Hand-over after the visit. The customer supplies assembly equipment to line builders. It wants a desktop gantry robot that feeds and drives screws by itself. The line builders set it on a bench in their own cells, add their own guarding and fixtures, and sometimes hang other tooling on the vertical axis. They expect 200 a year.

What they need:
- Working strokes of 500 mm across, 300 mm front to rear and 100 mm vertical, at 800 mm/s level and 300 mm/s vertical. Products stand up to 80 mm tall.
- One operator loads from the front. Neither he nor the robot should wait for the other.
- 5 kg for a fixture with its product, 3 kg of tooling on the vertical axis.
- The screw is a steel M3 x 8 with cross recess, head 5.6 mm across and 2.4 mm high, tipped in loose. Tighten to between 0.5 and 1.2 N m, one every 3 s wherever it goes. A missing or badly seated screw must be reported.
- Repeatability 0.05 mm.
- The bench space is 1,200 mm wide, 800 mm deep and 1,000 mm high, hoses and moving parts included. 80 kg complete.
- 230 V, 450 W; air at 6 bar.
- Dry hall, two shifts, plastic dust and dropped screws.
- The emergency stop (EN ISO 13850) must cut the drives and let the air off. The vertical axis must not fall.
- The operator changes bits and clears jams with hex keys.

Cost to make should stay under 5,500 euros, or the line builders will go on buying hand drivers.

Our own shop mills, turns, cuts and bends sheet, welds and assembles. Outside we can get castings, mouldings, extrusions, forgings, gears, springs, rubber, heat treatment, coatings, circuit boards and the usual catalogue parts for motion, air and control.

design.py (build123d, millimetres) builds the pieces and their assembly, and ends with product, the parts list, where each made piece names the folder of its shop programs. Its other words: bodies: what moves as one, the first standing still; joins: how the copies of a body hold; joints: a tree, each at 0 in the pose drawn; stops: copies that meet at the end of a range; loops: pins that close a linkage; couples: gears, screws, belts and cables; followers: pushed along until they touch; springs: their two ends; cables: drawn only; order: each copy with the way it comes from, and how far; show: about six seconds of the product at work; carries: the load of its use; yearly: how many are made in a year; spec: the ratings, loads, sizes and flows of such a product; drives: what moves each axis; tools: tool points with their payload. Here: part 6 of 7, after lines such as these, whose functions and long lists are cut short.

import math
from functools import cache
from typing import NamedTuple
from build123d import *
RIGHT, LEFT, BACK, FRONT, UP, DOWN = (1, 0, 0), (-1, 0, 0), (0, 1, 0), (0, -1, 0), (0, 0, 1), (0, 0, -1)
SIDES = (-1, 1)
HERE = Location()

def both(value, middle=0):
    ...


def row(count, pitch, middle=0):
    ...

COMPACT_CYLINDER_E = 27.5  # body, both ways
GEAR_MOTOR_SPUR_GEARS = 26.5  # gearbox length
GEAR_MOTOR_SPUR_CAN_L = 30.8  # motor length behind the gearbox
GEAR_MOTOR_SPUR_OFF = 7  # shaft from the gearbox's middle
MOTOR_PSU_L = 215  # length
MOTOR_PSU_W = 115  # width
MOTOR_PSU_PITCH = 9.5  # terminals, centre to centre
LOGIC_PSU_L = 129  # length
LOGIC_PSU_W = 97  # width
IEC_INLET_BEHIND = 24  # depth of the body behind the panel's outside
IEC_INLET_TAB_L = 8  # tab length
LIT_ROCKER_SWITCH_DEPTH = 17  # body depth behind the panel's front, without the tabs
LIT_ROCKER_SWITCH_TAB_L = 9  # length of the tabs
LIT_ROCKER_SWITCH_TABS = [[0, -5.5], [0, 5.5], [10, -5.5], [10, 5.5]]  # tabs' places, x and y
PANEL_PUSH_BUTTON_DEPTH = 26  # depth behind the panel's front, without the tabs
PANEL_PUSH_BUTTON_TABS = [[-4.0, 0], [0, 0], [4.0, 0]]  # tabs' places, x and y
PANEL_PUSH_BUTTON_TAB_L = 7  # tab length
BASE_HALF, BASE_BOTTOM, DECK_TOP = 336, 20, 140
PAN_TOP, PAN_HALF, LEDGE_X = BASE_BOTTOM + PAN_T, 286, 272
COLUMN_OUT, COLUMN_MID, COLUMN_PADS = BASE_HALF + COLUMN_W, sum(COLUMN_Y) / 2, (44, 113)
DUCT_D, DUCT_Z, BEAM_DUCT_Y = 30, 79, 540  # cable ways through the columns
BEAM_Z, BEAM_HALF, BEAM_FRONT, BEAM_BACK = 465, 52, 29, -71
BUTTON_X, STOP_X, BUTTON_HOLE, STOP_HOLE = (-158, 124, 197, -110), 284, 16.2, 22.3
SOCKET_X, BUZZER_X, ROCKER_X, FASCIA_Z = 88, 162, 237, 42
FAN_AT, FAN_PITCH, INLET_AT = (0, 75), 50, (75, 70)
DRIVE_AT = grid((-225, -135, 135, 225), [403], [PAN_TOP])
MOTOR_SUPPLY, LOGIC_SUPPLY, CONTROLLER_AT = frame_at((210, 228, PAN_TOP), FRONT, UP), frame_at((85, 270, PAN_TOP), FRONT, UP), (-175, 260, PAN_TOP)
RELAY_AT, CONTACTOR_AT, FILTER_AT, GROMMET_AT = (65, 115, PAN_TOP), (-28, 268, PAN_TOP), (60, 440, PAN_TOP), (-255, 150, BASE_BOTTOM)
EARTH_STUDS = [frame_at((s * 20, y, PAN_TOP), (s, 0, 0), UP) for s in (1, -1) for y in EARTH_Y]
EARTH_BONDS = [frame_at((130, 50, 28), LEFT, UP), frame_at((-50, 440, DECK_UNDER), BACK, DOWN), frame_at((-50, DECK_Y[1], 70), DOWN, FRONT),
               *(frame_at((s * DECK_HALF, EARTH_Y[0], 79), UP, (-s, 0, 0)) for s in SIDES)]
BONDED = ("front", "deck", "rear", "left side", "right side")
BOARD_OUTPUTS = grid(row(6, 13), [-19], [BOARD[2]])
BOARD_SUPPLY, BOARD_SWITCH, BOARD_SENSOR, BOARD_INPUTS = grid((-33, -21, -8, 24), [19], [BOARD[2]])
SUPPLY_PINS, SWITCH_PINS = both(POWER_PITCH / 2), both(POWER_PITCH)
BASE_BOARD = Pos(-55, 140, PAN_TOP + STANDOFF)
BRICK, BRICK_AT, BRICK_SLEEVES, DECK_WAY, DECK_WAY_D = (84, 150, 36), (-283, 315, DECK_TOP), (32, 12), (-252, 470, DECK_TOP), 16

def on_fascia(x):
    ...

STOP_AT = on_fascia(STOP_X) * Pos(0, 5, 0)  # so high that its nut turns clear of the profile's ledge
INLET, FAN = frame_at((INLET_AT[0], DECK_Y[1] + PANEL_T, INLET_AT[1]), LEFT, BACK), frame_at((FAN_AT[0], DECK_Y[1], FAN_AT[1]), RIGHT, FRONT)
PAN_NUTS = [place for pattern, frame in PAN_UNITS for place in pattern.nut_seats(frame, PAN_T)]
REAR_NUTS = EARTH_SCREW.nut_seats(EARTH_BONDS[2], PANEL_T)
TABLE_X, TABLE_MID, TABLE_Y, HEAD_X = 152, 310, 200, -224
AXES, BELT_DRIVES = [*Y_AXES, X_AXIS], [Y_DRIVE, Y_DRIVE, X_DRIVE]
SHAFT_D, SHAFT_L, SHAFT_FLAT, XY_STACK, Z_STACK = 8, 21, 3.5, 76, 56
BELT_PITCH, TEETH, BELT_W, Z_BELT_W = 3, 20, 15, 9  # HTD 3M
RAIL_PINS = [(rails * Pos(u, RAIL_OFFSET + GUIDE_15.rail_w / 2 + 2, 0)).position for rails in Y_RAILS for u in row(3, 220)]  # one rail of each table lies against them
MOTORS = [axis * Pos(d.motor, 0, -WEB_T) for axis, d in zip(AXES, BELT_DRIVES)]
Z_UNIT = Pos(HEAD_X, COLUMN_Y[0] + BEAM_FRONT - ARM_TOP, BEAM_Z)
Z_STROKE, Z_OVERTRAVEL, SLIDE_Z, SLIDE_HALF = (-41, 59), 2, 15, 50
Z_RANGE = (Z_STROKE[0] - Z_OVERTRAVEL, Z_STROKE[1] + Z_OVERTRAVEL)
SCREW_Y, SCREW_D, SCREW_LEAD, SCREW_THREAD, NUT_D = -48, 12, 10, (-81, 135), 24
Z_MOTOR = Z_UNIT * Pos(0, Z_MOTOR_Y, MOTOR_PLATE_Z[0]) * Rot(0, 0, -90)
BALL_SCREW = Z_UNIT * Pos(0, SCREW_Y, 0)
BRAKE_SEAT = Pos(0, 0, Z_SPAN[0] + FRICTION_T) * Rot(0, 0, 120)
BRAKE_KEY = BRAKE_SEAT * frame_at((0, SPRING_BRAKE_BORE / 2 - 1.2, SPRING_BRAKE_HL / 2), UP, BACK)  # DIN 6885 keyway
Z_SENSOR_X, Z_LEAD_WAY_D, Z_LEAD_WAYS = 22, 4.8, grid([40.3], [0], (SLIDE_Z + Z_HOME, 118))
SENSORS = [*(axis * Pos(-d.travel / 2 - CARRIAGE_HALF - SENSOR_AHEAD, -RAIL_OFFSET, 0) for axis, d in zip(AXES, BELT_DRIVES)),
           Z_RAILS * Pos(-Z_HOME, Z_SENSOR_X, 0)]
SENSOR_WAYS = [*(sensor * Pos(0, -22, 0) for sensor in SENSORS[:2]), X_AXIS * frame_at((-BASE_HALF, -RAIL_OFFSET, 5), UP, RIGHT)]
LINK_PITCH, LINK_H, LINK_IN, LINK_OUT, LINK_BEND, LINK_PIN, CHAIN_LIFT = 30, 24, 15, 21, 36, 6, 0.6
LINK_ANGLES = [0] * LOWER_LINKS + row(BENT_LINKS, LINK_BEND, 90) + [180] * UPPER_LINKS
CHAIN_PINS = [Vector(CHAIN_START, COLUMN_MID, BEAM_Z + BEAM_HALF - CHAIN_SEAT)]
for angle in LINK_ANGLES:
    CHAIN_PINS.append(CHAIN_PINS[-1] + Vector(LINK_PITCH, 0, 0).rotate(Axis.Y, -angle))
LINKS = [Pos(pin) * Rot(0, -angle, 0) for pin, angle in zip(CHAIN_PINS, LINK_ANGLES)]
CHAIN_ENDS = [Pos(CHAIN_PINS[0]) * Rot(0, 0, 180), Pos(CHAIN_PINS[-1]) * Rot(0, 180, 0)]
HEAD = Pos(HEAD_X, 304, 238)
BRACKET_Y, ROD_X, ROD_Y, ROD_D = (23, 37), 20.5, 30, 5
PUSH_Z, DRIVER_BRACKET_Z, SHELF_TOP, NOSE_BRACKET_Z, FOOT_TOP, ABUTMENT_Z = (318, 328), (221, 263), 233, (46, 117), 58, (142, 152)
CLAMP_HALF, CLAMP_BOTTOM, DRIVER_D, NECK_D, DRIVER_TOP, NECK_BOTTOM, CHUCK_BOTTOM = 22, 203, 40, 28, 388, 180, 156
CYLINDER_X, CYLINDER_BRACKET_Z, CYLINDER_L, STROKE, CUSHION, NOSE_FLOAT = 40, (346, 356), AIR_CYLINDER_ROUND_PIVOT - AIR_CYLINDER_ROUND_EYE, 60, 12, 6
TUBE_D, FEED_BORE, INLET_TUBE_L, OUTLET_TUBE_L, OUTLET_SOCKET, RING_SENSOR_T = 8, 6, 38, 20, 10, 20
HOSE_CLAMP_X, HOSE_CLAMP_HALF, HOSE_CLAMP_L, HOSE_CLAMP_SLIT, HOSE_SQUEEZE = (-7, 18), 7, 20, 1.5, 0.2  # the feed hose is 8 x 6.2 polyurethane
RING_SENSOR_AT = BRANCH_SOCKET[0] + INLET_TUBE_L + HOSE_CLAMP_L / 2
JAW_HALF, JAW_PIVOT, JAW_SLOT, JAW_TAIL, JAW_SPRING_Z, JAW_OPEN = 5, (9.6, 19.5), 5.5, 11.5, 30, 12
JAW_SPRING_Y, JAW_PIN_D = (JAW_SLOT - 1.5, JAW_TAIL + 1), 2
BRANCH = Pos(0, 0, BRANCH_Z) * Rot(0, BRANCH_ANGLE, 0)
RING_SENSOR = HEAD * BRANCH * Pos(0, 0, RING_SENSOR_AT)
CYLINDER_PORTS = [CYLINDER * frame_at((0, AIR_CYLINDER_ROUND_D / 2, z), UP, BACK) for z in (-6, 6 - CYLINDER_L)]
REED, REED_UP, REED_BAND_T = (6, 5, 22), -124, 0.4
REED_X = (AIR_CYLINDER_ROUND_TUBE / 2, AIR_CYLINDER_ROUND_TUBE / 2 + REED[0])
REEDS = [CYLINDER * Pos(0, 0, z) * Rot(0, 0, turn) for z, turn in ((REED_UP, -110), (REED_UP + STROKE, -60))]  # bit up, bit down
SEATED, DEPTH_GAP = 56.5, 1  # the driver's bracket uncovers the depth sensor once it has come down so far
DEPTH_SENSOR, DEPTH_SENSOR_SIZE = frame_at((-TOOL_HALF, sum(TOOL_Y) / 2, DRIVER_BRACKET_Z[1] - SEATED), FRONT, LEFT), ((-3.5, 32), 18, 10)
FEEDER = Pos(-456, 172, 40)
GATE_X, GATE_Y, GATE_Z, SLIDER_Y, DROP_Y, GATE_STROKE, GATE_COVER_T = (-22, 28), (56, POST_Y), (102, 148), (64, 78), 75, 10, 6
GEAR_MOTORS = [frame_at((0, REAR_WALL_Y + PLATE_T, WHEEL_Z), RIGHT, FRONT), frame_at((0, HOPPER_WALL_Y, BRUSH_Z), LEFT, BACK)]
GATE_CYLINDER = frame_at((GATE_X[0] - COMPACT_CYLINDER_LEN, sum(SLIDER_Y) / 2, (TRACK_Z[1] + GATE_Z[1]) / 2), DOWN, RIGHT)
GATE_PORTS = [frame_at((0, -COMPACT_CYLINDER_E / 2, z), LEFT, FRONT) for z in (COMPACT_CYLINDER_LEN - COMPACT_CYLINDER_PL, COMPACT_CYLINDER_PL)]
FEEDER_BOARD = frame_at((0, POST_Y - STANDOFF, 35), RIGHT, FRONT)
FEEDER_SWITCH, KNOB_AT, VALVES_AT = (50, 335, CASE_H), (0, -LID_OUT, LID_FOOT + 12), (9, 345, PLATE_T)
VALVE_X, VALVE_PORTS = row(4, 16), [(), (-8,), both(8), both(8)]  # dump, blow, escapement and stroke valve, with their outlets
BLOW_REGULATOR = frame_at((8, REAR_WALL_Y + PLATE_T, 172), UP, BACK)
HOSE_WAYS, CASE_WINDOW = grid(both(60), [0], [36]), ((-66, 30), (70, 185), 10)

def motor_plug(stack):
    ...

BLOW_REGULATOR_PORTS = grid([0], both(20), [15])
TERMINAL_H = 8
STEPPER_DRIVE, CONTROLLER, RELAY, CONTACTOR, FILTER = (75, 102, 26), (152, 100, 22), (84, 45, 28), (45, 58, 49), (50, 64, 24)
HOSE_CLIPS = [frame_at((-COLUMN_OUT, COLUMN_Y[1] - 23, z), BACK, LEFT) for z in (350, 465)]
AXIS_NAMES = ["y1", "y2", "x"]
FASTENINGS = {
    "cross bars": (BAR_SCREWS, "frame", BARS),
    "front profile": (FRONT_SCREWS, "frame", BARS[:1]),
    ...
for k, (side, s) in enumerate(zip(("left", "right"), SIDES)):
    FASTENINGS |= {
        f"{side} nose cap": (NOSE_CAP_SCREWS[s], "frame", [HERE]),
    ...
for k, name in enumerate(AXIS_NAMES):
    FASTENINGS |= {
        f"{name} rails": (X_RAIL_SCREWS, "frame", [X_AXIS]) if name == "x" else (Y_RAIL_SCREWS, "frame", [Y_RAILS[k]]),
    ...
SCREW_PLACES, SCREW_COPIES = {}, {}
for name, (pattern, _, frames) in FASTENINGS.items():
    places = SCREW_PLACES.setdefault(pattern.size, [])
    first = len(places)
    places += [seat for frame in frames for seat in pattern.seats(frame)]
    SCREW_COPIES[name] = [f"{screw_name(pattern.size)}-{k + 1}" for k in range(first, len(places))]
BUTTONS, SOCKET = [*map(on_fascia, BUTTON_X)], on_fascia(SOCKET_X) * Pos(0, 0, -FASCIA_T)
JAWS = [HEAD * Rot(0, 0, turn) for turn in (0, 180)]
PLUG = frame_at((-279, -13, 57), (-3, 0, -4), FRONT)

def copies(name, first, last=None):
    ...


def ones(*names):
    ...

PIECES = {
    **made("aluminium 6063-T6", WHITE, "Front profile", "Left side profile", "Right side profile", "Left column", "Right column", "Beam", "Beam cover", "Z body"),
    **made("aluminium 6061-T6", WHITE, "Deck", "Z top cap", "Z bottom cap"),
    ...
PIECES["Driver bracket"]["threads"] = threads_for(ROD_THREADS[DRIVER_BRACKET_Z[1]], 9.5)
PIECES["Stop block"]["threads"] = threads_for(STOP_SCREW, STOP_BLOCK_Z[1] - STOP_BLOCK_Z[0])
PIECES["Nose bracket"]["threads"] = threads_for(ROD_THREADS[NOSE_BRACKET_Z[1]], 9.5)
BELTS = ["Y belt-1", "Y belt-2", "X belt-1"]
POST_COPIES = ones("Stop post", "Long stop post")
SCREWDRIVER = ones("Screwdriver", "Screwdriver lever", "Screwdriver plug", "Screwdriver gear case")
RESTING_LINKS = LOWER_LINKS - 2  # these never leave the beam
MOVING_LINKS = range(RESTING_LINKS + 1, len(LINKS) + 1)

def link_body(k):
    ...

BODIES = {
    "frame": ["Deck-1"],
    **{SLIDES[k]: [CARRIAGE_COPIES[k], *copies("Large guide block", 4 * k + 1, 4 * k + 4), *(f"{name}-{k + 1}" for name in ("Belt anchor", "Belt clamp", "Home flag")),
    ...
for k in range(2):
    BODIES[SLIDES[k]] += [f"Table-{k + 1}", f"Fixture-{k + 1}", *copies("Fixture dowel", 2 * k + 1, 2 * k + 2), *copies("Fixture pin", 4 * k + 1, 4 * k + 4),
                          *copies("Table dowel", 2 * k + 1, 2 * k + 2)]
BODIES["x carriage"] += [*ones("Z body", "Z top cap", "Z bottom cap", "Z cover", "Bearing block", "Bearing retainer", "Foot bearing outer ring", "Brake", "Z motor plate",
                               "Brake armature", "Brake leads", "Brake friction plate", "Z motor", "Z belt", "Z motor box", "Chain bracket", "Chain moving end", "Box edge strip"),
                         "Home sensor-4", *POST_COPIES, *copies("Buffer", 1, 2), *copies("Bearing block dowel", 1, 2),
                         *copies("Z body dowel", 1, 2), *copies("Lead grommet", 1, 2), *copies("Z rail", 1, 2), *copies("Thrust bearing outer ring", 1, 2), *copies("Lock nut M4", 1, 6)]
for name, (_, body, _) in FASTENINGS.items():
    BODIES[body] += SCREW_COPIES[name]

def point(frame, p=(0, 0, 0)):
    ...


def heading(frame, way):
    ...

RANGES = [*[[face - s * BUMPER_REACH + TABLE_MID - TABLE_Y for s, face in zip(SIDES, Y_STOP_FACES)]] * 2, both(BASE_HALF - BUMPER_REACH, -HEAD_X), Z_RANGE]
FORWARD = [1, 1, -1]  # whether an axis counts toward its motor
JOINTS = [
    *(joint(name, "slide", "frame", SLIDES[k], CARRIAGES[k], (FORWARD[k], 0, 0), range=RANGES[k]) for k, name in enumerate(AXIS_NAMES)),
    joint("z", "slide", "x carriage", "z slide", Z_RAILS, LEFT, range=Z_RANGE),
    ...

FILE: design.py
STOPS = [
    *({"joint": AXIS_NAMES[k // 2], "at": RANGES[k // 2][k % 2], "between": [f"Bumper-{k + 1}", f"Y end block-{k + 1}"]} for k in range(4)),
    {"joint": "x", "at": RANGES[2][0], "between": ["Bumper-6", "Left column-1"]},
    {"joint": "x", "at": RANGES[2][1], "between": ["Bumper-5", "Right column-1"]},
    *({"joint": "z", "at": end, "between": ["Z carriage-1", f"Buffer-{k + 1}"]} for k, end in enumerate(Z_RANGE)),
    *({"joint": name, "at": 0, "between": [f"Jaw-{k + 1}", "Nose-1"]} for k, name in enumerate(("rear jaw", "front jaw"))),
    {"joint": "stroke", "at": 0, "between": ["Stroke piston-1", "Stroke cylinder-1"]},
    {"joint": "stroke", "at": STROKE, "between": ["Push bar-1", *SCREW_COPIES["stop screw"]]},
    {"joint": "cushion", "at": 0, "between": ["Cushion rod-1", "Push bar-1"]},
    {"joint": "cushion", "at": CUSHION, "between": ["Driver bracket-1", "Push bar-1"]},
    {"joint": "nose float", "at": 0, "between": ["Nose rod-1", "Spring abutment-1"]},
    {"joint": "nose float", "at": NOSE_FLOAT, "between": ["Nose bracket-1", "Spring abutment-1"]},
    *({"joint": "escapement", "at": end, "between": ["Escapement slider-1", "Escapement body-1"]} for end in (0, GATE_STROKE)),
    {"joint": "lid", "at": 0, "between": ["Feeder lid-1", "Feeder shell-1"]},
]
COUPLES = [
    *({"follows": f"{name} rotor", "drive": name, "ratio": -FORWARD[k] * 360 / (TEETH * BELT_PITCH), "between": [f"Drive pulley-{k + 1}", f"Belt anchor-{k + 1}"], "belt": BELTS[k]}
      for k, name in enumerate(AXIS_NAMES)),
    *({"follows": f"{name} idler", "drive": f"{name} rotor", "between": [f"Idler pulley-{k + 1}", f"Drive pulley-{k + 1}"], "belt": BELTS[k]} for k, name in enumerate(AXIS_NAMES)),
    {"follows": "z screw", "drive": "z", "ratio": -360 / SCREW_LEAD, "between": ["Ball screw-1", "Ball nut-1"], "unit": True},
    {"follows": "z rotor", "drive": "z screw", "between": ["Z pulley-1", "Z plain pulley-1"], "belt": "Z belt-1"},
]
SPRINGS = [
    *({"copy": f"Cushion spring-{k + 1}", "from": ["driver", point(HEAD, (x, ROD_Y, DRIVER_BRACKET_Z[1]))], "to": ["push bar", point(HEAD, (x, ROD_Y, PUSH_Z[0]))]}
      for k, x in enumerate(both(ROD_X))),
    *({"copy": f"Nose spring-{k + 1}", "from": ["nose", point(HEAD, (x, ROD_Y, NOSE_BRACKET_Z[1]))], "to": ["z slide", point(HEAD, (x, ROD_Y, ABUTMENT_Z[0]))]}
      for k, x in enumerate(both(ROD_X))),
    *({"copy": f"Jaw spring-{k + 1}", "from": ["nose", point(JAWS[k], (0, JAW_SPRING_Y[0], JAW_SPRING_Z))], "to": [name, point(JAWS[k], (0, JAW_SPRING_Y[1], JAW_SPRING_Z))]}
      for k, name in enumerate(("rear jaw", "front jaw"))),
]
# A stepper runs at a third of its holding torque: 0.63 N m on a pulley of 9.55 mm radius, 0.4 N m on a 10 mm lead.
DRIVES = [
    *({"joint": name, "by": [f"Axis motor-{k + 1}", f"Axis motor rotor-{k + 1}"], "rated": 65, "peak": 180, "speed": 800} for k, name in enumerate(AXIS_NAMES)),
    {"joint": "z", "by": ["Z motor-1", "Z motor rotor-1"], "rated": 200, "peak": 600, "speed": 300, "brake": True},
    {"joint": "stroke", "by": ["Stroke cylinder-1", "Stroke piston-1"], "rated": 72, "peak": 104, "speed": 300},
    {"joint": "spindle", "by": ["Screwdriver gear case-1", "Screwdriver chuck-1"], "rated": 0.4, "peak": 1.8, "speed": 6000},
    *({"joint": name, "by": [f"Gear motor-{k + 1}", f"Gear motor shaft-{k + 1}"], "rated": 0.7, "peak": 2, "speed": 210} for k, name in enumerate(("wheel", "brush"))),
    {"joint": "escapement", "by": ["Escapement cylinder-1", "Escapement piston-1"], "rated": 35, "peak": 51, "speed": 200},
]


# ---- Order of assembly
def put(names, way=None, travel=60, **more):
    return {"put": [names] if isinstance(names, str) else list(names), **({"from": list(way), "travel": travel} if way else {}), **more}


def fix(*names):
    return [put(SCREW_COPIES[name], heading(FASTENINGS[name][2][0], FASTENINGS[name][0].out), FASTENINGS[name][0].length + 45) for name in names]


def fit(names, way, travel, *fastenings):
    return [put(names, way, travel), *fix(*fastenings)]


def group(name, steps, way=None, travel=60, **more):
    return [{"group": name, "steps": steps}, put(f"@{name}", way, travel, **more)]


def earth_steps(name):
    k = BONDED.index(name)
    n, way = len(EARTH_STUDS) + k + 1, heading(EARTH_BONDS[k], UP)
    return [put(f"Earth lug-{n}", way, 30), *fit(f"Spring washer M4-{n}", way, 30, f"{name} earth")]


def belt_drive_steps(k):
    """Rails, motor, idler and belt of one belt axis. The fork stays free until its screw has tensioned the belt."""
    name, n = AXIS_NAMES[k], k + 1
    above, below, toward_motor = (heading(AXES[k], way) for way in (UP, DOWN, RIGHT))
    rails = copies("X rail", 1, 2) if name == "x" else copies("Y rail", 2 * n - 1, 2 * n)
    lower, upper = ([f"Idler bearing {ring_name} ring-{m}" for ring_name in ("inner", "outer")] for m in (2 * n - 1, 2 * n))
    pulley = [put(f"Idler pulley-{n}"), put(lower, below, 20), put(f"Idler spacer-{n}", above, 25), put(upper, above, 20),
              put(f"Idler shim-{2 * n - 1}", below, 10), put(f"Idler shim-{2 * n}", above, 10)]
    idler = [put(f"Idler fork-{n}"), *group(f"{name} idler pulley", pulley, toward_motor, 40), put(f"Idler pin-{n}", above, 40)]
    motor = [put([f"Axis motor-{n}", f"Axis motor rotor-{n}"]), *fit(f"Drive pulley-{n}", above, 40, f"{name} pulley")]
    return [*fit(rails, above, 60, f"{name} rails"),
            *group(f"{name} motor", motor, below, 130), *fix(f"{name} motor"),
            *group(f"{name} idler", idler, above),
            put(f"Belt anchor-{n}", above), put(BELTS[k], in_place="threaded"), *fit(f"Belt clamp-{n}", above, 60, f"{name} clamp")]


def tension_steps(k):
    name = AXIS_NAMES[k]
    return [*fix(f"{name} tension"), *fit(copies("Fork washer", 2 * k + 1, 2 * k + 2), heading(AXES[k], UP), 40, f"{name} fork")]


def sensor_steps(k):
    return fit(f"Home sensor-{k + 1}", heading(SENSORS[k], UP), 90, f"{[*AXIS_NAMES, 'z'][k]} sensor")


def table_steps(k, side):
    """One rail is pushed against its pins; the other is snugged, and tightened screw by screw as the saddle is run along."""
    name, n = AXIS_NAMES[k], k + 1
    saddle = [put(f"Y saddle-{n}"), *fit(f"Home flag-{n}", FRONT, 30, f"{name} flag"), put(f"Bumper-{2 * n - 1}", FRONT, 30), put(f"Bumper-{2 * n}", BACK, 30),
              put(copies("Table dowel", 2 * n - 1, 2 * n), UP, 30)]
    return [put([*copies("Rail pin", 3 * n - 2, 3 * n), f"Sensor grommet-{n}"], UP), *belt_drive_steps(k),
            put(copies("Large guide block", 4 * n - 1, 4 * n), FRONT, 280), put(copies("Large guide block", 4 * n - 3, 4 * n - 2), FRONT, 200),
            *group(f"{name} saddle", saddle, UP), *fix(f"{name} blocks", f"{name} anchor"),
            *sensor_steps(k),
            *fit(copies("Y end block", 2 * n - 1, 2 * n), UP, 40, f"{side} end blocks"), *tension_steps(k),
            *fit(f"Y cover-{n}", UP, 50, f"{side} cover front", f"{side} cover rear"),
            *fit(f"Table-{n}", UP, 50, f"{side} table"),
            put(copies("Fixture dowel", 2 * n - 1, 2 * n), UP, 30),
            *fit(f"Fixture-{n}", UP, 30, f"{side} fixture"),
            put(copies("Fixture pin", 4 * n - 3, 4 * n), UP, 30)]


BRANCH_OUT = heading(BRANCH, UP)
FRONT_STEPS = [
    put("Front profile-1"),
    *(put([f"Push button-{k}", f"Push button cap-{k}"], FRONT) for k in range(1, 5)), put("Emergency stop-1", FRONT),
    put([*copies("Push button nut", 1, 4), "Panel nut M22-1"], BACK, 80),
    put(ones("Pendant socket", "Pendant socket insert", "Pendant socket pins"), BACK, 70), put(["Pendant socket nut-1", "Buzzer-1"], FRONT), put("Panel nut M16-1", BACK),
    put(["Mains switch-1", "Mains switch rocker-1"], FRONT), *earth_steps("front"),
    *fit("Nose cap-1", LEFT, 20, "left nose cap"), *fit("Nose cap-2", RIGHT, 20, "right nose cap"),
]
ELECTRICS_STEPS = [
    put("Bottom panel-1"), put([*copies("Clinch nut", 1, len(PAN_NUTS)), *copies("Clinch standoff", 1, 4), "Grommet-1", *copies("Washer M3", 1, 4)], DOWN, 20),
    *fit(copies("Stepper drive", 1, 4), UP, 60, "stepper drives"), *fit("Motion controller-1", UP, 60, "controller"),
    *fit(ones("Motor supply", "Motor supply cover"), UP, 60, "motor supply"), *fit(ones("Logic supply", "Logic supply cover"), UP, 60, "logic supply"),
    *fit("Safety relay-1", UP, 60, "relay"), *fit("Mains filter-1", UP, 60, "filter"), *fit("Contactor-1", UP, 60, "contactor"),
    put(copies("Earth lug", 1, len(EARTH_STUDS)), UP), *fit(copies("Spring washer M4", 1, len(EARTH_STUDS)), UP, 60, "earth"), *fit("Output board-1", UP, 60, "base board"),
]
REAR_STEPS = [
    put("Rear panel-1"), put([f"Clinch nut-{len(PAN_NUTS) + 1}", "Mains inlet-1"], BACK, 40), *fix("inlet"), put(copies("Lock nut M3", 9, 10), FRONT, 40),
    *earth_steps("rear"), *fit("Fan-1", FRONT, 30, "fan"),
]
X_CARRIAGE_STEPS = [
    put("X carriage-1"), *fit(copies("Large guide block", 9, 12), BACK, 30, "x blocks"), *fit("Home flag-3", RIGHT, 30, "x flag"), put(copies("Z body dowel", 1, 2), FRONT, 30),
    put("Bumper-5", RIGHT, 30), put("Bumper-6", LEFT, 30),
]

BRIDGE_STEPS = [
    put("Beam-1"), *belt_drive_steps(2), *group("x carriage", X_CARRIAGE_STEPS, LEFT, 220), *fix("x anchor"), *sensor_steps(2),
    put(copies("Beam dowel", 1, 2), LEFT, 30), put(copies("Beam dowel", 3, 4), RIGHT, 30),
    *fit("Left column-1", LEFT, 40, "left beam"),
]
PORTAL_STEPS = [  # each column slides sideways onto its dowels
    put(copies("Column dowel", 1, 2), LEFT, 30), put(copies("Column dowel", 3, 4), RIGHT, 30),
    *group("bridge", BRIDGE_STEPS, path=[[-20, 0, 0], [0, 0, 200]]), *fix("left column"),
    *group("right column", [put("Right column-1"), put("Sensor grommet-3", LEFT, 30)], RIGHT), *fix("right column", "right beam"),
    *tension_steps(2), put("Column grommet-1", path=[[-10, 0, 0], [0, 60, 0]]),
    *fit("Beam cover-1", FRONT, 50, "left beam cover", "right beam cover"),
    *fit("Beam back cover-1", BACK, 60, "beam back cover"), *fit("Motor hood-1", BACK, 60, "motor hood"),
    *fit("Left column cap-1", UP, 20, "left column cap"), *fit("Right column cap-1", UP, 20, "right column cap"), put("Cap edge strip-1", UP, 20),
]
Z_MOTOR_STEPS = [put(["Z motor-1", "Z motor rotor-1"]), *fit("Z pulley-1", UP, 40, "z motor pulley")]
TOP_CAP_STEPS = [put("Z top cap-1"), *fit("Long stop post-1", DOWN, 20, "z upper stop"), put("Buffer-2", DOWN, 20)]
BRAKE_STEPS = [
    put("Z bottom cap-1"), put(ones("Foot bearing inner ring", "Foot bearing outer ring"), UP, 20), put("Brake friction plate-1", UP, 20),
    *fit(ones("Brake", "Brake armature", "Brake leads", "Brake disc"), UP, 30, "brake"),
    *fit("Stop post-1", UP, 40, "z lower stop"), put("Buffer-1", UP, 20),
]
Z_STEPS = [
    *fit("Z body-1", FRONT, 40, "z body"), put(copies("Lead grommet", 1, 2), BACK, 20), *fit(copies("Z rail", 1, 2), FRONT, 80, "z rails"),
    put(copies("Small guide block", 1, 2), DOWN, 190), put(copies("Small guide block", 3, 4), DOWN, 130),
    *sensor_steps(3),
    *group("z carriage", [put("Z carriage-1"), *fit("Home flag-4", UP, 30, "z flag")], FRONT, 80), *fix("z blocks"),
    *fit(["Ball screw-1", "Ball nut-1"], UP, 300, "ball nut"),
    put("Bearing block-1", UP), *fit(copies("Bearing block dowel", 1, 2), BACK, 30, "bearing block"),
    *(put([f"Thrust bearing inner ring-{k}", f"Thrust bearing outer ring-{k}"], UP) for k in (1, 2)),
    *fit("Bearing retainer-1", UP, 50, "retainer"), put("Bearing nut-1", UP, 50),
    *fit("Z plain pulley-1", UP, 40, "z screw pulley"),
    put("Brake key-1", path=[heading(BRAKE_KEY, (0, 0, 4)), [0, -40, 0]]), *group("z brake", BRAKE_STEPS, DOWN), *fix("z bottom cap"),
    *fit("Z motor plate-1", BACK, 60, "z motor plate"), *group("z motor", Z_MOTOR_STEPS, path=[[0, 0, -23], [0, 140, 0]]),
    put("Z belt-1", in_place="wound"),  # round the motor's pulley first, then down over the plain one
    *fix("z motor"), put(copies("Lock nut M4", 1, 4), DOWN, 80),
    *group("z top cap", TOP_CAP_STEPS, UP), *fix("z top cap"), *fit("Z cover-1", FRONT, 30, "z cover top", "z cover bottom"),
    *fit("Z motor box-1", UP, 110, "left motor box", "right motor box"), put("Box edge strip-1", UP, 20),
    *fit("Z cheek-1", LEFT, 30, "left cheek"), *fit("Z cheek-2", RIGHT, 30, "right cheek"),
]
NOSE_STEPS = [
    put("Nose-1"), put("Jaw spring-1", BACK, 20), put("Jaw-1", BACK, 30), put("Jaw spring-2", FRONT, 20), put("Jaw-2", FRONT, 30), put(copies("Jaw pin", 1, 2), LEFT, 30),
    *group("nose bracket", [put("Nose bracket-1"), put("Bit bush-1", UP, 30)], UP, 30), *fix("nose"),
]
HEAD_STEPS = [
    put("Tool plate-1"), *fit("Head rail-1", FRONT, 30, "head rail"),
    put("Long guide block-1", DOWN, 80), put("Small guide block-6", UP, 140), put("Small guide block-5", UP, 90),
    *group("nose", NOSE_STEPS, FRONT), *fix("nose bracket"),
    put(copies("Nose spring", 1, 2), FRONT), *fit("Spring abutment-1", FRONT, 70, "abutment"), put(copies("Nose rod", 1, 2), UP),
    *group("front plate", [put("Front plate-1"), put(copies("Tool plate dowel", 1, 2), FRONT, 30), *fit("Cylinder bracket-1", FRONT, 30, "cylinder bracket")], BACK),
    *fix("tool plate"),
    *group("driver bracket", [put("Driver bracket-1"), *fit("Driver clamp-1", DOWN, 30, "driver clamp")], FRONT, 70), *fix("driver bracket"),
    put(copies("Cushion spring", 1, 2), FRONT, 70), *fit("Push bar-1", FRONT, 70, "push bar"), put(copies("Cushion rod", 1, 2), UP, 120),
]
TOOL_STEPS = [
    *fix("front plate"), *fit("Depth sensor-1", LEFT, 40, "depth sensor"),
    *group("stop", [put("Stop block-1"), put("Thin nut M6-1", UP, 20), *fix("stop screw")], FRONT, 90), *fix("stop block"),
    put(["Cylinder nut-1", "Thin nut M6-2"], RIGHT, 40), put(["Stroke cylinder-1", "Stroke piston-1"], UP), put(copies("Flow control elbow", 1, 2), FRONT, 30),
    *(put(f"Reed switch-{k + 1}", heading(reed, RIGHT), 30) for k, reed in enumerate(REEDS)), put(copies("Switch band", 1, 2), in_place="wound"),
    *group("screwdriver", [put([*SCREWDRIVER, "Screwdriver chuck-1"]), put("Bit-1", DOWN, 40)], UP, 460), *fix("pinch"),
    put("Inlet tube-1", BRANCH_OUT, 30), *fit("Hose clamp-1", BRANCH_OUT, 30, "inlet clamp"), *fit("Ring sensor-1", BRANCH_OUT, 40, "ring sensor"),
]
TRACK_STEPS = [
    put("Track carrier-1"), put("Track plate-1", LEFT, 30), put("Track plate-2", RIGHT, 30), *fit("Hold down strip-1", RIGHT, 30, "track"), put(copies("Lock nut M3", 1, 2), LEFT, 30),
]
ESCAPEMENT_STEPS = [
    put("Escapement body-1"), *group("slider", [put("Escapement slider-1"), *fix("slider stud")], UP, 30),
    *fit(["Escapement cylinder-1", "Escapement piston-1"], LEFT, 40, "escapement cylinder"), put(copies("Flow control elbow", 3, 4), FRONT, 30), put("Escapement switch-1", UP, 20),
    *fit("Escapement cover-1", UP, 20, "escapement cover"), put(ones("Blow fitting", "Blow fitting collar"), UP, 20),
    put("Outlet tube-1", DOWN, 30), *fit("Hose clamp-2", DOWN, 30, "outlet clamp"),
    *fit("Escapement post-1", BACK, 30, "escapement"), put(copies("Standoff", 1, 4), FRONT, 40), *fit("Output board-2", FRONT, 40, "feeder board"),
]
HOPPER_STEPS = [
    put("Hopper wall-1"), *fit(["Gear motor-2", "Gear motor shaft-2"], FRONT, 40, "brush motor"), *fit("Brush hub-1", BACK, 30, "brush"), put("Brush-1", RIGHT, 40), put("Brush-2", LEFT, 40),
    *group("hopper", [put("Hopper-1"), put("Hopper back-1", BACK, 20), *fit(copies("Hopper post", 1, 4), BACK, 20, "hopper posts")], BACK), *fix("left hopper", "right hopper"),
]
WHEEL_STEPS = [
    put("Wheel wall-1"), *fit(["Gear motor-1", "Gear motor shaft-1"], BACK, 40, "wheel motor"), *fit("Lifting wheel-1", FRONT, 30, "wheel"),
    *fit(ones("Air regulator", "Blow regulator"), BACK, 70, "regulator"),
]
LID_STEPS = [
    put("Feeder lid-1"), *fit("Lid knob-1", FRONT, 20, "lid knob"), *(put([f"Hinge case leaf-{k}", f"Hinge lid leaf-{k}"], UP, 20) for k in (1, 2)), *fix("lid hinges"),
]
CASE_STEPS = [
    put("Feeder shell-1"), put(copies("Case lug", 1, 4), LEFT, 20), put("Feeder right side-1", RIGHT, 20), put(["Feeder switch-1", "Feeder switch rocker-1"], UP, 30),
    put("Case edge strip-1", BACK, 20), *group("lid", LID_STEPS, UP, 110), *fix("case hinges"), put(copies("Lock nut M3", 5, 8), DOWN, 240),
]
FEEDER_STEPS = [
    put("Feeder floor-1"), *fit("Vibrator-1", UP, 40, "vibrator"), *group("track", TRACK_STEPS, UP), *fix("carrier"),
    *group("hopper wall", HOPPER_STEPS, BACK, 290), *fix("hopper wall"),
    put(copies("Track spacer", 1, 2), BACK, 50), *fit(copies("Catch wing", 1, 2), BACK, 50, "catch wings"), put(copies("Lock nut M3", 3, 4), LEFT, 90),
    *group("wheel wall", WHEEL_STEPS, BACK, 130), *fix("wheel wall", "wall posts"),
    *fit("Valve island-1", BACK, 70, "valves"),
    *group("escapement", ESCAPEMENT_STEPS, FRONT), *fix("escapement post"),
    *group("feeder case", CASE_STEPS, UP, 250), *fix("right case"),
    *group("feeder side", [put("Feeder left side-1"), put(copies("Feeder pane", 1, 2), RIGHT, 20)], LEFT), *fix("left case", "case lugs"),
    put(copies("Feeder pad", 1, 4), DOWN, 30),
]
ORDER = [
    put("Deck-1"), *fit(copies("Cross bar", 1, 2), DOWN, 40, "cross bars"), *earth_steps("deck"),
    *fit("Left side profile-1", LEFT, 60, "left deck"), *fit("Right side profile-1", RIGHT, 60, "right deck"),
    *earth_steps("left side"), *earth_steps("right side"), put("Deck grommet-1", UP, 20),
    *group("front", FRONT_STEPS, FRONT), *fix("front profile"),
    *table_steps(0, "left"), *table_steps(1, "right"),
    *fit("Apron-1", FRONT, 80, "apron"),
    *(put([f"Foot-{k}", f"Foot washer-{k}"], DOWN, 30) for k in range(1, 5)), *fix("left feet", "right feet"), *fit("Feeder shelf-1", DOWN, 30, "shelf"),
    *PORTAL_STEPS,
    *(put(f"Duct grommet-{k + 1}", path=[[-40 * s, 0, 0], [0, 100, 0]]) for k, s in enumerate(SIDES)),
    *group("rear panel", REAR_STEPS, BACK), *fix("left rear panel", "right rear panel"),
    put([*copies("Large hole plug", 1, 4), *copies("Small hole plug", 1, 4), *copies("Hose clip", 1, 2)], LEFT, 20),
    put([*copies("Large hole plug", 5, 8), *copies("Small hole plug", 5, 9)], RIGHT, 20),
    *fit("Chain fixed end-1", UP, 40, "chain fixed end"),
    *Z_STEPS, *group("head", HEAD_STEPS, FRONT), *TOOL_STEPS,
    *fit("Chain bracket-1", RIGHT, 60, "chain bracket"), *fit("Chain moving end-1", BACK, 80, "chain moving end"), put(copies("Lock nut M4", 5, 6), UP, 30),
    *(put(link, in_place="opened") for link in copies("Chain link", 1, len(LINKS))),  # the side plates are sprung over the pins
    *group("feeder", FEEDER_STEPS, path=[[0, 0, 15], [-200, 0, 0]]), put(copies("Lock nut M6", 1, 4), DOWN, 30),
    put("Driver supply-1", path=[[-30, 0, 0], [0, -420, 0]]), put("Mains plug-1", FRONT),
    # The bottom panel is wired while it lies under the open base, and closes the machine last.
    *group("electrics", ELECTRICS_STEPS, DOWN, 90), *fix("left bottom panel", "right bottom panel", "bottom panel front"),
]


# They are tied at both ends of the drag chain, behind each grommet and along the feed hose; these ties are left out
# Leads to the bottom panel have 300 of slack, tied in a loop, so that it lies beside the open base for service; they are drawn without
# Leads are threaded bare end first; ferrules and plug housings go on afterwards. The screwdriver's cord is two lengths, each with its bare end on the contactor.
BLACK, GREY, RED, BROWN, BLUE, EARTH, CLEAR = "black rubber", "grey plastic", "red plastic", "brown plastic", "blue plastic", "#7fb51c plastic", "#e4e6e8 plastic"


def laid(d, corners, body="frame", frame=HERE, bend=0):
    """Points along straight runs from corner to corner, bent as near to the radius bend, or to five diameters, as there is room."""
    corners = [(frame * Pos(p)).position for p in corners]
    runs = [b - a for a, b in zip(corners, corners[1:])]
    ways = [run.normalized() for run in runs]
    turns = [0, *(math.tan(math.radians(a.get_angle(b)) / 2) for a, b in zip(ways, ways[1:])), 0]
    room = [run.length / max(a + b, 1e-6) for run, a, b in zip(runs, turns, turns[1:])]
    stations = [(corners[0], ways[0])]
    for k in range(1, len(runs)):
        reach = turns[k] * min(bend or 5 * d, room[k - 1], room[k])
        stations += [(corners[k] - ways[k - 1] * reach, ways[k - 1]), (corners[k] + ways[k] * reach, ways[k])]
    stations.append((corners[-1], ways[-1]))
    kept = [here for here, before in zip(stations, [None, *stations]) if not before or (here[0] - before[0]).length > 0.5]
    return [[body, point(HERE, p), heading(HERE, way)] for p, way in kept]


def cable(d, finish, *stretches):
    return {"d": d, "finish": finish, "through": [station for stretch in stretches for station in stretch]}


def lead(d, finish, corners, frame=HERE):
    return cable(d, finish, laid(d, corners, frame=frame))


def spots(frame, *points):
    return [tuple(point(frame, p)) for p in points]


def raised(end, height):
    return [*end, (*end[-1][:2], height)]


def jumper(d, finish, start, end, height, *via):
    """A lead in the base that leaves two terminals for a run at one height."""
    return lead(d, finish, [*raised(start, height), *((x, y, height) for x, y in via), *reversed(raised(end, height))])


def top_terminal(at, size, x, y):
    return spots(Pos(at), (x, y, size[2] + TERMINAL_H))


def on_controller(x, side):
    return top_terminal(CONTROLLER_AT, CONTROLLER, x, side * 43)


def on_relay(x, side):
    return top_terminal(RELAY_AT, RELAY, x, side * 17)


def on_contactor(x, side):
    return top_terminal(CONTACTOR_AT, CONTACTOR, x, side * 22)


def on_drive(k, x):
    return top_terminal(DRIVE_AT[k], STEPPER_DRIVE, x, -44)


def drive_output(k):
    return spots(Pos(DRIVE_AT[k]), (0, 49, STEPPER_DRIVE[2] + TERMINAL_H / 2))[0]


def on_supply(volts, k):
    """Terminal k of a supply: live, neutral, earth, then the minus and the plus outputs."""
    frame, length, width = (MOTOR_SUPPLY, MOTOR_PSU_L, MOTOR_PSU_W) if volts == 36 else (LOGIC_SUPPLY, LOGIC_PSU_L, LOGIC_PSU_W)
    return spots(frame, *((length / 2 + x, 3 - width / 2 + (k + 0.5) * MOTOR_PSU_PITCH, 18.5) for x in (-5.2, 11)))


def on_mains_switch(k):
    return spots(on_fascia(ROCKER_X), *((*LIT_ROCKER_SWITCH_TABS[k], z) for z in (-LIT_ROCKER_SWITCH_DEPTH - LIT_ROCKER_SWITCH_TAB_L, -70 - 6 * k)))


def on_earth(stud):
    return spots(stud, (13, 0, 2.1), (30, 0, 2.1))


def on_board(socket):
    return spots(BASE_BOARD, socket)


def table_motor_cable(k, drive):
    start, end = drive_output(drive), point(MOTORS[k], motor_plug(XY_STACK))
    middle = (start[1] + end[1]) / 2
    return lead(7, BLACK, [start, (start[0], middle, start[2]), (end[0], middle, end[2]), end])


INLET_TABS = -IEC_INLET_BEHIND - IEC_INLET_TAB_L
MAINS_WIRING = [
    *(lead(2.5, colour, [*spots(INLET, (x, 3, INLET_TABS)), *reversed(raised(top_terminal(FILTER_AT, FILTER, -x, 26), INLET_AT[1] + 3))]) for colour, x in ((BROWN, -7), (BLUE, 7))),
    lead(2.5, EARTH, [*spots(INLET, (0, 7, INLET_TABS), (0, 7, -55.5), (0, -45.9, -55.5)), on_earth(EARTH_STUDS[3])[0]]),
    *(jumper(2.5, colour, top_terminal(FILTER_AT, FILTER, x, -26), on_mains_switch(k), 64, (143 + x / 4, 335), (143 + x / 4, 95)) for k, colour, x in ((0, BROWN, 7), (1, BLUE, -7))),
    *(jumper(2.5, colour, on_mains_switch(2 + k), on_supply(24, k), 74 + 3 * k) for k, colour in enumerate((BROWN, BLUE))),
    *(jumper(2.5, colour, on_mains_switch(2 + k), on_contactor(17 - 8 * k, -1), 97) for k, colour in enumerate((BROWN, BLUE))),
    *(jumper(2.5, colour, on_contactor(17 - 8 * k, 1), on_supply(36, k), 101 + 3 * k) for k, colour in enumerate((BROWN, BLUE))),
    *(jumper(2.5, EARTH, on_earth(EARTH_STUDS[1 + k]), on_supply(volts, 2), 66) for k, volts in enumerate((24, 36))),
    jumper(2.5, EARTH, on_earth(EARTH_STUDS[5]), on_earth(EARTH_BONDS[0]), 48, (2, 380), (2, 70)),
    jumper(2.5, EARTH, on_earth(EARTH_STUDS[6]), on_earth(EARTH_BONDS[1]), 70),
    lead(2.5, EARTH, [*on_earth(EARTH_STUDS[7]), *reversed(raised(on_earth(EARTH_BONDS[2])[:1], PAN_TOP + 2.1))]),
    *(jumper(2.5, EARTH, on_earth(stud), on_earth(bond)[:1], 114) for stud, bond in zip(EARTH_STUDS[4::-4], EARTH_BONDS[3:])),
]
RESET_BUTTON = 2
BASE_WIRING = [
    *(jumper(2.5, colour, on_supply(36, first + k % 3), on_drive(k, x), height) for k in range(4) for colour, first, x, height in ((BLACK, 3, 24, 88), (RED, 6, 18, 92))),
    jumper(4, GREY, on_relay(10, 1), on_contactor(0, -1), 96),
    *(jumper(2, colour, on_supply(24, k), on_controller(x, -1), 70) for colour, k, x in ((BLACK, 3, 68), (RED, 5, 63))),
    *(jumper(2, colour, on_supply(24, k), on_relay(x, 1), 72) for colour, k, x in ((BLACK, 3, -27), (RED, 5, -22))),
    *(jumper(2, colour, on_supply(24, k), on_board(Vector(BOARD_SUPPLY) + (x, 0, 0)), 60) for colour, k, x in ((BLACK, 4, SUPPLY_PINS[1]), (RED, 6, SUPPLY_PINS[0]))),
    *(jumper(1.6, colour, on_supply(24, k), spots(FAN, (x, 0, 25), (x, 0, 40)), 96, (x, 350)) for colour, k, x in ((BLACK, 4, 24), (RED, 6, 26))),
    *(jumper(4, GREY, on_controller(x, 1), on_drive(k, -20), 76 + 4 * (k % 2)) for k, x in enumerate(row(4, 24, 10))),
    jumper(5, GREY, on_controller(48, -1), on_board(BOARD_INPUTS), 78),
    jumper(3, GREY, on_relay(-33, 1), on_board(BOARD_SWITCH), 74),
    jumper(3, GREY, on_relay(-30, -1), on_controller(38, -1), 84),
    *(jumper(1.6, GREY, spots(on_fascia(x + tab), (0, 0, -PANEL_PUSH_BUTTON_DEPTH - PANEL_PUSH_BUTTON_TAB_L), (0, 0, -62)),
             (on_relay if k == RESET_BUTTON else on_controller)(6 * k - 12 + tab / 3, -1), 79 - 3 * k)
      for k, x in enumerate(BUTTON_X) for tab, _ in PANEL_PUSH_BUTTON_TABS[::2]),
    jumper(4, GREY, spots(STOP_AT, (0, 0, -42), (0, 0, -62)), on_relay(25, -1), 86),
    jumper(5, GREY, spots(SOCKET, (0, 0, -12), (0, 0, -60)), on_controller(18, -1), 94),
    jumper(3, GREY, spots(on_fascia(BUZZER_X), (0, 0, -24), (0, 0, -62)), on_board(BOARD_OUTPUTS[5]), 68),
    *(jumper(3, BLACK, spots(SENSORS[k], (0, -6.7, 12), (0, -22, 12)), on_controller(6 * k - 30, -1), 101) for k in range(2)),
    table_motor_cable(0, 0), table_motor_cable(1, 3),
]

RISER_X = BASE_HALF + 21
X_PLUG = point(MOTORS[2], motor_plug(XY_STACK))
X_WIRING = [
    lead(7, BLACK, [drive_output(2), (135, 480, 52), (215, 480, 70), (260, COLUMN_MID, DUCT_Z), (RISER_X, COLUMN_MID, DUCT_Z),
                    (RISER_X, BEAM_DUCT_Y, BEAM_Z), (-222, BEAM_DUCT_Y, BEAM_Z), (-239, X_PLUG[1], BEAM_Z), X_PLUG]),
    lead(3, BLACK, [*raised(on_controller(62, 1), 101), (255, 490, 101), (280, COLUMN_MID - 8, DUCT_Z), (RISER_X + 5, COLUMN_MID - 8, DUCT_Z),
                    *spots(SENSOR_WAYS[2], (0, 0, BASE_HALF - RISER_X - 5), (0, 0, 4))]),
]


def up_the_chain(d, corners, across, row_at):
    """On from the corners in the base: through the left column and the drag chain, as far as its last link."""
    y, z = COLUMN_MID + across, CHAIN_PINS[0].Z - row_at
    return [*laid(d, [*corners, (-285, y, DUCT_Z + row_at), (row_at - RISER_X, y, DUCT_Z + row_at), (row_at - RISER_X, y, z), (CHAIN_PINS[RESTING_LINKS].X - LINK_PITCH / 2, y, z)]),
            *([link_body(k), point(LINKS[k - 1], (LINK_PITCH / 2, across, -row_at)), heading(LINKS[k - 1], RIGHT)] for k in MOVING_LINKS)]


def chain_exit(across, row_at, back):
    x, y, z = CHAIN_PINS[-1] + (0, across, row_at)
    return [(x - 10, y, z), (x - 34 + across, y, z), (x - 34 + across, back, z)]


def z_unit_cable(d, start, across, row_at, end):
    """A lead of the Z unit, with its service loop over the motor box."""
    back, top = 574 - across, 664 - row_at
    loop = [(-5, back, CHAIN_PINS[-1].Z + row_at - 6), (-5, back - 20, top), (*end[0][:2], top + 4)]
    return cable(d, BLACK, up_the_chain(d, start, across, row_at), laid(d, [*chain_exit(across, row_at, back), *loop, *end], "x carriage"))


def head_cable(d, finish, start, across, row_at, shift, arch, body):
    """A lead of the head: round the back of the motor box, up, and in a free arch down to the head."""
    riser = [Vector(p) + shift for p in ((-280, 574, 603), (-352, 536, 603), (-302, 480, 703))]
    return cable(d, finish, up_the_chain(d, start, across, row_at), laid(d, [*chain_exit(across, row_at, riser[0].Y), *riser], "x carriage", bend=32), laid(d, arch, body, bend=80))


def from_feeder(corners, offset):
    """Out of the feeder's chin and over the bench to below the grommet."""
    x, y = GROMMET_AT[0], GROMMET_AT[1] + offset
    return [*spots(FEEDER, *corners), (-335, y + 62, 3.2), (x, y, 3.2)]


def valve_hose(valve, port, x, z):
    """From a port of the valve island to the way through the feeder's walls."""
    top, rise = Vector(VALVES_AT) + (VALVE_X[valve], VALVE_PORTS[valve][port], 55), 31 - 5 * valve
    return [top, top + (0, 0, rise), (x, top.Y, top.Z + rise), (x, top.Y, z)]


def stroke_hose(port):
    x, offset = HOSE_WAYS[1][0] + both(2.3)[port], both(5.5)[port]
    return [*from_feeder([*valve_hose(3, port, x, 30), (x, 66 - 8 * port, 30), (x + 4, 62 - 8 * port, -36.8)], -offset), (GROMMET_AT[0], GROMMET_AT[1] - offset, 70),
            (-270 + offset, 330, 70), (-262 + offset, 526 + offset, DUCT_Z - 4)]


def head_sensor_lead(k, arch):
    across = 4 + 3.2 * k
    start = [*raised(on_controller(5 * k - 42, 1), DUCT_Z + 4), (-260 + 3 * k, COLUMN_MID + across, DUCT_Z + 4)]
    return head_cable(2.6, BLACK, start, across, 4, (3 * k - 4, 9, 5), [(-278 + 3 * k, 452, 732), *arch], "z slide")


REED_LEAD = Vector(REED_X[1] - 2, 0, -REED[2] / 2)
ELBOW_OUTLET = (-20, 0, 8)
BRICK_FRONT, BRICK_BACK = (Vector(BRICK_AT) + (0, s * (BRICK[1] / 2 + sleeve_l), BRICK[2] / 2) for s, sleeve_l in zip(SIDES, BRICK_SLEEVES))
Z_PLUG = Vector(motor_plug(Z_STACK)) + (4, 0, 6)
HEAD_WIRING = [
    z_unit_cable(7, [drive_output(1), (-135, 480, 52), (-215, 480, 70), (-255, COLUMN_MID - 9, DUCT_Z - 4)], -9, -4, spots(Z_MOTOR, Z_PLUG + (-6, 0, 60), Z_PLUG + (0, 0, 25), Z_PLUG)),
    z_unit_cable(3, [*raised(on_controller(-60, 1), DUCT_Z + 4), (-268, COLUMN_MID - 6, DUCT_Z + 4)], -6, 4,
                 spots(Z_UNIT, (20, 74, Z_LEAD_WAYS[0][2]), *(Vector(Z_LEAD_WAYS[0]) + p for p in ((0, 56, 0), (0, -22, 0), (-11.6, -22, 0))))),
    z_unit_cable(2.4, [*raised(on_board(BOARD_OUTPUTS[0]), DUCT_Z + 22), (-264, COLUMN_MID, DUCT_Z + 4)], 0, 4,
                 [*spots(Z_UNIT, (20, 80, Z_LEAD_WAYS[1][2]), *(Vector(Z_LEAD_WAYS[1]) + (0, y, 0) for y in (60, -24.7))),
                  *spots(BALL_SCREW * BRAKE_SEAT, (0, -46.6, 12.1), (0, -37.7, 12.1))]),
    lead(7, BLACK, [BRICK_BACK, BRICK_BACK + (0, 14, 0), Vector(DECK_WAY) + (-2, 0, 28), (DECK_WAY[0] - 2, DECK_WAY[1], 102), *reversed(raised(on_contactor(-13, -1), 102))]),
    head_cable(7, BLACK, [*raised(on_contactor(-13, 1), 102), (-170, 420, 102), (-225, 485, DUCT_Z - 4), (-258, COLUMN_MID - 1, DUCT_Z - 4)],
               -1, -4, (0, 0, 0), [(-285, 446, 754), (-264, 402, 822), (HEAD_X, 304, 742), point(HEAD, (0, 0, DRIVER_TOP + 64))], "driver"),
    head_cable(4, BLACK, stroke_hose(0), 5.5, -4, (0, 6, -2), [(-280, 450, 726), (-250, 410, 746), (HEAD_X + CYLINDER_X, 316, 704), point(CYLINDER_PORTS[0], ELBOW_OUTLET)], "z slide"),
    head_cable(4, CLEAR, stroke_hose(1), 10, -4, (5, 10, 0), [(-275, 448, 727), (-225, 385, 776), (HEAD_X + CYLINDER_X, 316, 792), point(CYLINDER_PORTS[1], ELBOW_OUTLET)], "z slide"),
    head_sensor_lead(0, [(-262, 410, 748), *spots(HEAD * DEPTH_SENSOR, *((12, z, DEPTH_SENSOR_SIZE[2] / 2) for z in (270, DEPTH_SENSOR_SIZE[1] / 2)))]),
    *(head_sensor_lead(1 + k, [(-246 + 3 * k, 412, 752), *spots(reed, REED_LEAD + (0, 0, -rise), REED_LEAD)]) for k, (reed, rise) in enumerate(zip(REEDS, (22, 50)))),
    *(lead(3, BLACK, [BRICK_BACK + (5, 0, side), BRICK_BACK + (5, 14, side), Vector(DECK_WAY) + (4, side, 20 + side), (DECK_WAY[0] + 4, DECK_WAY[1] + side, 103 + side),
                      *reversed(raised(end, 103 + side))]) for side, end in zip(both(1.6), (on_board(BOARD_OUTPUTS[1]), on_controller(-48, 1)))),
    cable(6, BLACK, laid(6, [BRICK_FRONT, BRICK_FRONT - (0, 22, 0), (-298, 126, 150), (-300, 46, 144.5), (-305, -7, 92.5), point(PLUG, (0, -22, 0)), point(PLUG)], bend=40)),
]


def to_feeder_board(d, finish, corners, socket, x=0):
    """On from the corners, forward past the escapement's post and into a socket of the feeder's board."""
    end = (FEEDER_BOARD * Pos(socket) * Pos(x, 0, 0)).position
    y = end.Y - 8 - 3 * d
    return lead(d, finish, [*corners, (corners[-1][0], y, corners[-1][2]), (end.X, y, end.Z), end], FEEDER)


def motor_tab(k, x):
    return (GEAR_MOTORS[k] * Pos(x, -GEAR_MOTOR_SPUR_OFF - 1.5, -GEAR_MOTOR_SPUR_GEARS - GEAR_MOTOR_SPUR_CAN_L - 4)).position


OUTLET = Vector(GATE_STROKE, DROP_Y, GATE_Z[0] + OUTLET_SOCKET - OUTLET_TUBE_L)
GATE_OUTLETS = [(GATE_CYLINDER * port * Pos(ELBOW_OUTLET)).position for port in GATE_PORTS]
GATE_SWITCH = (GATE_CYLINDER * Pos(-COMPACT_CYLINDER_E / 2, 0, 16)).position
BLOW_IN, BLOW_OUT = spots(BLOW_REGULATOR, *BLOW_REGULATOR_PORTS)
FEEDER_INPUTS = (FEEDER_BOARD * Pos(BOARD_INPUTS)).position
FEEDER_SUPPLY = (FEEDER_BOARD * Pos(BOARD_SUPPLY)).position
HOSE_CLIP = (HOSE_CLIPS[0] * Pos(0, 0, 7.5)).position
HOSE_DROOP = [HOSE_CLIP + (0, 92, -4), (-285, 638, 294), (-190, 638, 215)]
HOSE_RISE = [(-120, 640, 182), (-40, 640, 142), (24, 640, 250), (-12, 610, 500), (-12, 590, 668), (-24, 470, 668), (-36, 345, 560), (-80, 304, 470)]
FEEDER_WIRING = [
    cable(TUBE_D, CLEAR,
          laid(TUBE_D, [OUTLET, OUTLET - (0, 0, 9)], frame=FEEDER),
          laid(TUBE_D, [*spots(FEEDER, OUTLET - (0, 0, 10), OUTLET - (0, 0, 30), (-6, 47, 34)), (-482, 205, 26), (-548, 190, 8), (-596, 205, 72), (-562, 232, 190), (-540, 290, 296),
                        HOSE_CLIP - (0, 110, 0), *HOSE_DROOP], bend=90),
          laid(TUBE_D, [*HOSE_RISE, *spots(HEAD * BRANCH, (0, 0, 150), (0, 0, RING_SENSOR_AT - HOSE_CLAMP_L / 2))], "nose", bend=120)),
    cable(3, BLACK,
          laid(3, [*spots(FEEDER * FEEDER_BOARD, BOARD_SENSOR, Vector(BOARD_SENSOR) + (0, 0, 20)), *spots(FEEDER, (-60, 56, 43), (-60, 316, 43), (-70, 362, 70), (-20, 362, 95), (-20, 402, 95),
                                                                                                         (20, 392, 240)), *(Vector(p) + (0, 0, 6) for p in HOSE_DROOP)]),
          laid(3, [*(Vector(p) + (6, 0, 0) for p in HOSE_RISE), (-142, 296, 388), (-142, 296, 354), (-100, 296, 354), (-100, 299, 394), (-141, 299, 394), (-130, 304, 290),
                   point(RING_SENSOR, (40, 0, RING_SENSOR_T / 2))], "nose", bend=120)),
    *(lead(5, BLACK, [*from_feeder([end, end - (0, 34, 0), (40, 46 + 3 * y, -36.8)], 0)[:-1], (GROMMET_AT[0] + y, GROMMET_AT[1], 3.2), (GROMMET_AT[0] + y, GROMMET_AT[1], height),
                      *reversed(raised(source, height))]) for end, y, source, height in ((FEEDER_INPUTS, -3, on_controller(-50, -1), 76), (FEEDER_SUPPLY, 3, on_relay(-22, -1), 88))),
    *(lead(4, BLUE, [*valve_hose(2, k, x, 35), (x, end.Y, 35), (x, end.Y, 102 - 6 * k), (end.X, end.Y, 102 - 6 * k), end], FEEDER)
      for k, (x, end) in enumerate(zip((55, 60), GATE_OUTLETS))),
    lead(4, BLUE, [*valve_hose(1, 0, -26, 0)[:-1], (-26, *BLOW_IN[1:]), BLOW_IN], FEEDER),
    lead(4, BLUE, [BLOW_OUT, (58, *BLOW_OUT[1:]), (58, BLOW_OUT[1], 41), (58, DROP_Y, 41), (58, DROP_Y, 192), (GATE_STROKE, DROP_Y, 192), (GATE_STROKE, DROP_Y, 160)], FEEDER),
    lead(2.6, BLACK, [*from_feeder([GATE_SWITCH, GATE_SWITCH + (0, 0, 14), (GATE_SWITCH.X, 30, GATE_SWITCH.Z + 14), (GATE_SWITCH.X, 30, 70), (48, 30, 70), (48, 34, -36.8)], -5)[:-1],
                      *((GROMMET_AT[0] + 5, GROMMET_AT[1] - 5, z) for z in (3.2, 82)), *reversed(raised(on_controller(-42, -1), 82))]),
    lead(4, BLUE, [(-62, 335, 120), (-76, 335, 120), (-76, 335, 17), (VALVES_AT[0] - 48, 335, 17)], FEEDER),
    *(to_feeder_board(2.4, BLACK, [(VALVES_AT[0] + x, 369, 45), (VALVES_AT[0] + x - 10, 374, 45 - 3 * k), (-66 + k, 374, 40 - 3 * k)], socket)
      for k, (x, socket) in enumerate(zip(VALVE_X, (BOARD_SUPPLY, *BOARD_OUTPUTS)))),
    *(to_feeder_board(1.6, colour, [motor_tab(0, x), motor_tab(0, x) - (0, 0, 55), (way, 371.3, 70.5), (way, 371.3, 30)], BOARD_OUTPUTS[3], x / 9)
      for colour, x, way in ((RED, -11, -61), (BLACK, 11, -59))),
    *(to_feeder_board(1.6, colour, [motor_tab(1, x), motor_tab(1, x) - (0, 0, 18), (way, 104.7, 158.5), (way, 104.7, 22)], BOARD_OUTPUTS[4], x / 9)
      for colour, x, way in ((RED, -11, -56), (BLACK, 11, -54))),
    to_feeder_board(3, BLACK, [(16, 150, 38), (53, 150, 20)], BOARD_OUTPUTS[5]),
    *(to_feeder_board(1.6, RED, [*(Vector(FEEDER_SWITCH) + (3.5 * s, 0, -z) for z in (17, 102)), (65 + s, 326, 100), (65 + s, 326, 38)], BOARD_SWITCH, x) for s, x in zip(SIDES, SWITCH_PINS)),
]
CABLES = [*MAINS_WIRING, *BASE_WIRING, *X_WIRING, *HEAD_WIRING, *FEEDER_WIRING]

CHAIN_STEP = 2 * LINK_PITCH  # X travel that rolls the chain on by one link


def traverse(start, end):
    """X from one whole chain step to another; at each, one link lies down and the next one bends."""
    way = 1 if end > start else -1
    moves = []
    for step in range(start + way, end + way, way):
        rolled = [0] * step + LINK_ANGLES
        bends = {link_body(k): rolled[k - 1] - rolled[k - 2] + LINK_ANGLES[k - 2] - LINK_ANGLES[k - 1] for k in MOVING_LINKS[1:-1]}
        moves.append({"move": {"x": step * CHAIN_STEP, **bends}, "seconds": 0.15, "steady": True})
    return moves


def drive_screw(count):
    return [{"move": {"z": Z_STROKE[0], "escapement": 0}, "seconds": 0.35},
            {"move": {"stroke": SEATED, "spindle": 1080 * count, "wheel": 60 * count, "brush": 60 * count}, "seconds": 0.55},
            {"move": {"stroke": 0, "z": 15}, "seconds": 0.4}]


SHOW = [
    *traverse(0, 1), {"move": {"y1": 196, "escapement": GATE_STROKE}, "seconds": 0.6}, *drive_screw(1),
    {"move": {"y1": 52, "y2": 196, "escapement": GATE_STROKE}, "seconds": 0.6}, *drive_screw(2),
    *traverse(1, 6), {"move": {"y1": 0, "escapement": GATE_STROKE}, "seconds": 0.3}, *drive_screw(3),
    {"move": {"y2": 0, "z": 0}, "seconds": 0.6}, *traverse(6, 0),
]

JOINS = [
    *([f"Beam dowel-{k}", "Beam-1", "press"] for k in range(1, 5)),
    *([f"Column dowel-{k}", f"{'Left' if k <= 2 else 'Right'} side profile-1", "press"] for k in range(1, 5)),
    *([f"Rail pin-{k + 1}", "Deck-1", "press"] for k in range(len(RAIL_PINS))),
    *([f"Table dowel-{k + 1}", f"Y saddle-{k // 2 + 1}", "press"] for k in range(4)),
    *([f"Bearing block dowel-{k}", "Bearing block-1", "press"] for k in (1, 2)),
    *([f"Z body dowel-{k}", "X carriage-1", "press"] for k in (1, 2)),
    *([f"Tool plate dowel-{k}", "Front plate-1", "press"] for k in (1, 2)),
    *([f"Fixture dowel-{k + 1}", f"Table-{k // 2 + 1}", "press"] for k in range(4)),
    *([f"Fixture pin-{k + 1}", f"Fixture-{k // 4 + 1}", "press"] for k in range(8)),
    *([f"Idler pin-{k}", f"Idler fork-{k}", "press"] for k in (1, 2, 3)),
    *([f"Idler bearing outer ring-{k + 1}", f"Idler pulley-{k // 2 + 1}", "press"] for k in range(6)),
    *([f"{size} hole plug-{k}", "Left column-1" if k <= 4 else "Right column-1", "press"] for size, count in (("Large", 8), ("Small", 9)) for k in range(1, count + 1)),
    *([f"Duct grommet-{k}", f"{side} side profile-1", "press"] for k, side in ((1, "Left"), (2, "Right"))),

    *([f"Lead grommet-{k}", "Z body-1", "press"] for k in (1, 2)),
    *([f"Sensor grommet-{k + 1}", wall, "press"] for k, wall in enumerate(ones("Deck", "Deck", "Right column"))),
    ["Deck grommet-1", "Deck-1", "press"],
    ["Column grommet-1", "Right column-1", "press"],
    *([f"{name} edge strip-1", f"{sheet}-1", "snap"] for name, sheet in (("Cap", "Left column cap"), ("Box", "Z motor box"), ("Case", "Feeder shell"))),
    *([f"Clinch nut-{k + 1}", "Bottom panel-1" if k < len(PAN_NUTS) else "Rear panel-1", "press"] for k in range(len(PAN_NUTS + REAR_NUTS))),
    *([f"Clinch standoff-{k}", "Bottom panel-1", "press"] for k in range(1, 5)),
    *([f"Buffer-{k + 1}", post, "glue"] for k, post in enumerate(POST_COPIES)),
    *([f"{name} tube-1", f"Hose clamp-{k + 1}", "clamp"] for k, name in enumerate(("Inlet", "Outlet"))),
    *([f"Hose clip-{k}", "Left column-1", "glue"] for k in (1, 2)),
    *([f"Jaw pin-{k}", "Nose-1", "glue"] for k in (1, 2)),  # retaining compound, as the holes are reamed before the quench
    *([f"Feeder pane-{k}", "Feeder left side-1", "glue"] for k in (1, 2)),  # acrylic foam tape
    *([piece, "Feeder shell-1", "weld"] for piece in ("Feeder right side-1", *copies("Case lug", 1, 4))),  # TIG; the corner seam is ground flush
    ["Hopper back-1", "Hopper-1", "weld"],  # TIG tacks on the outside
    *([f"Chain link-{k}", f"Chain link-{k - 1}" if k > 1 else "Chain fixed end-1", "linked"] for k in range(1, RESTING_LINKS + 1)),  # snapped hinges that never turn
    ["Foot bearing inner ring-1", "Ball screw-1", "press"],  # a light push fit, on which the screw's foot can slide as it warms
    ["Bit bush-1", "Nose bracket-1", "press"],
    ["Inlet tube-1", "Nose-1", "glue"],  # retaining compound
    ["Outlet tube-1", "Escapement body-1", "glue"],
    *([f"Brush-{k}", "Brush hub-1", "glue"] for k in (1, 2)),
    *([f"Switch band-{k}", "Stroke cylinder-1", "clamp"] for k in (1, 2)),
    ["Escapement switch-1", "Escapement cylinder-1", "clamp"],
    *([*SCREW_COPIES["slider stud"], end, "glue"] for end in ones("Escapement slider", "Escapement piston")),  # threadlocker
    ["Screwdriver gear case-1", "Driver clamp-1", "clamp"],
    ["Bit-1", "Screwdriver chuck-1", "snap"],  # a ball lock that the chuck's sleeve releases
    ["Pendant socket insert-1", "Pendant socket-1", "crimp"],  # sold fitted in its shell
    ["Mains switch-1", "Front profile-1", "snap"],
    ["Feeder switch-1", "Feeder shell-1", "snap"],
    ["Grommet-1", "Bottom panel-1", "snap"],
    ["Driver supply-1", "Deck-1", "rests"],
    ["Driver supply-1", "Left side profile-1", "rests"],
]

product = {
    "name": "Desktop screw-fastening gantry robot with two tables and a blow feeder",
    "yearly": 200,
    "pieces": PIECES,
    "bodies": BODIES,
    "joins": JOINS,
    "joints": JOINTS,
    "stops": STOPS,
    "loops": [{"between": [link_body(len(LINKS)), "x carriage"], "at": point(CHAIN_ENDS[1]), "axis": list(BACK)}],
    "couples": COUPLES,
    "followers": [{"joint": name, "between": [f"Jaw-{k + 1}", "Bit-1"], "toward": -1} for k, name in enumerate(("rear jaw", "front jaw"))],
    "springs": SPRINGS,
    "drives": DRIVES,
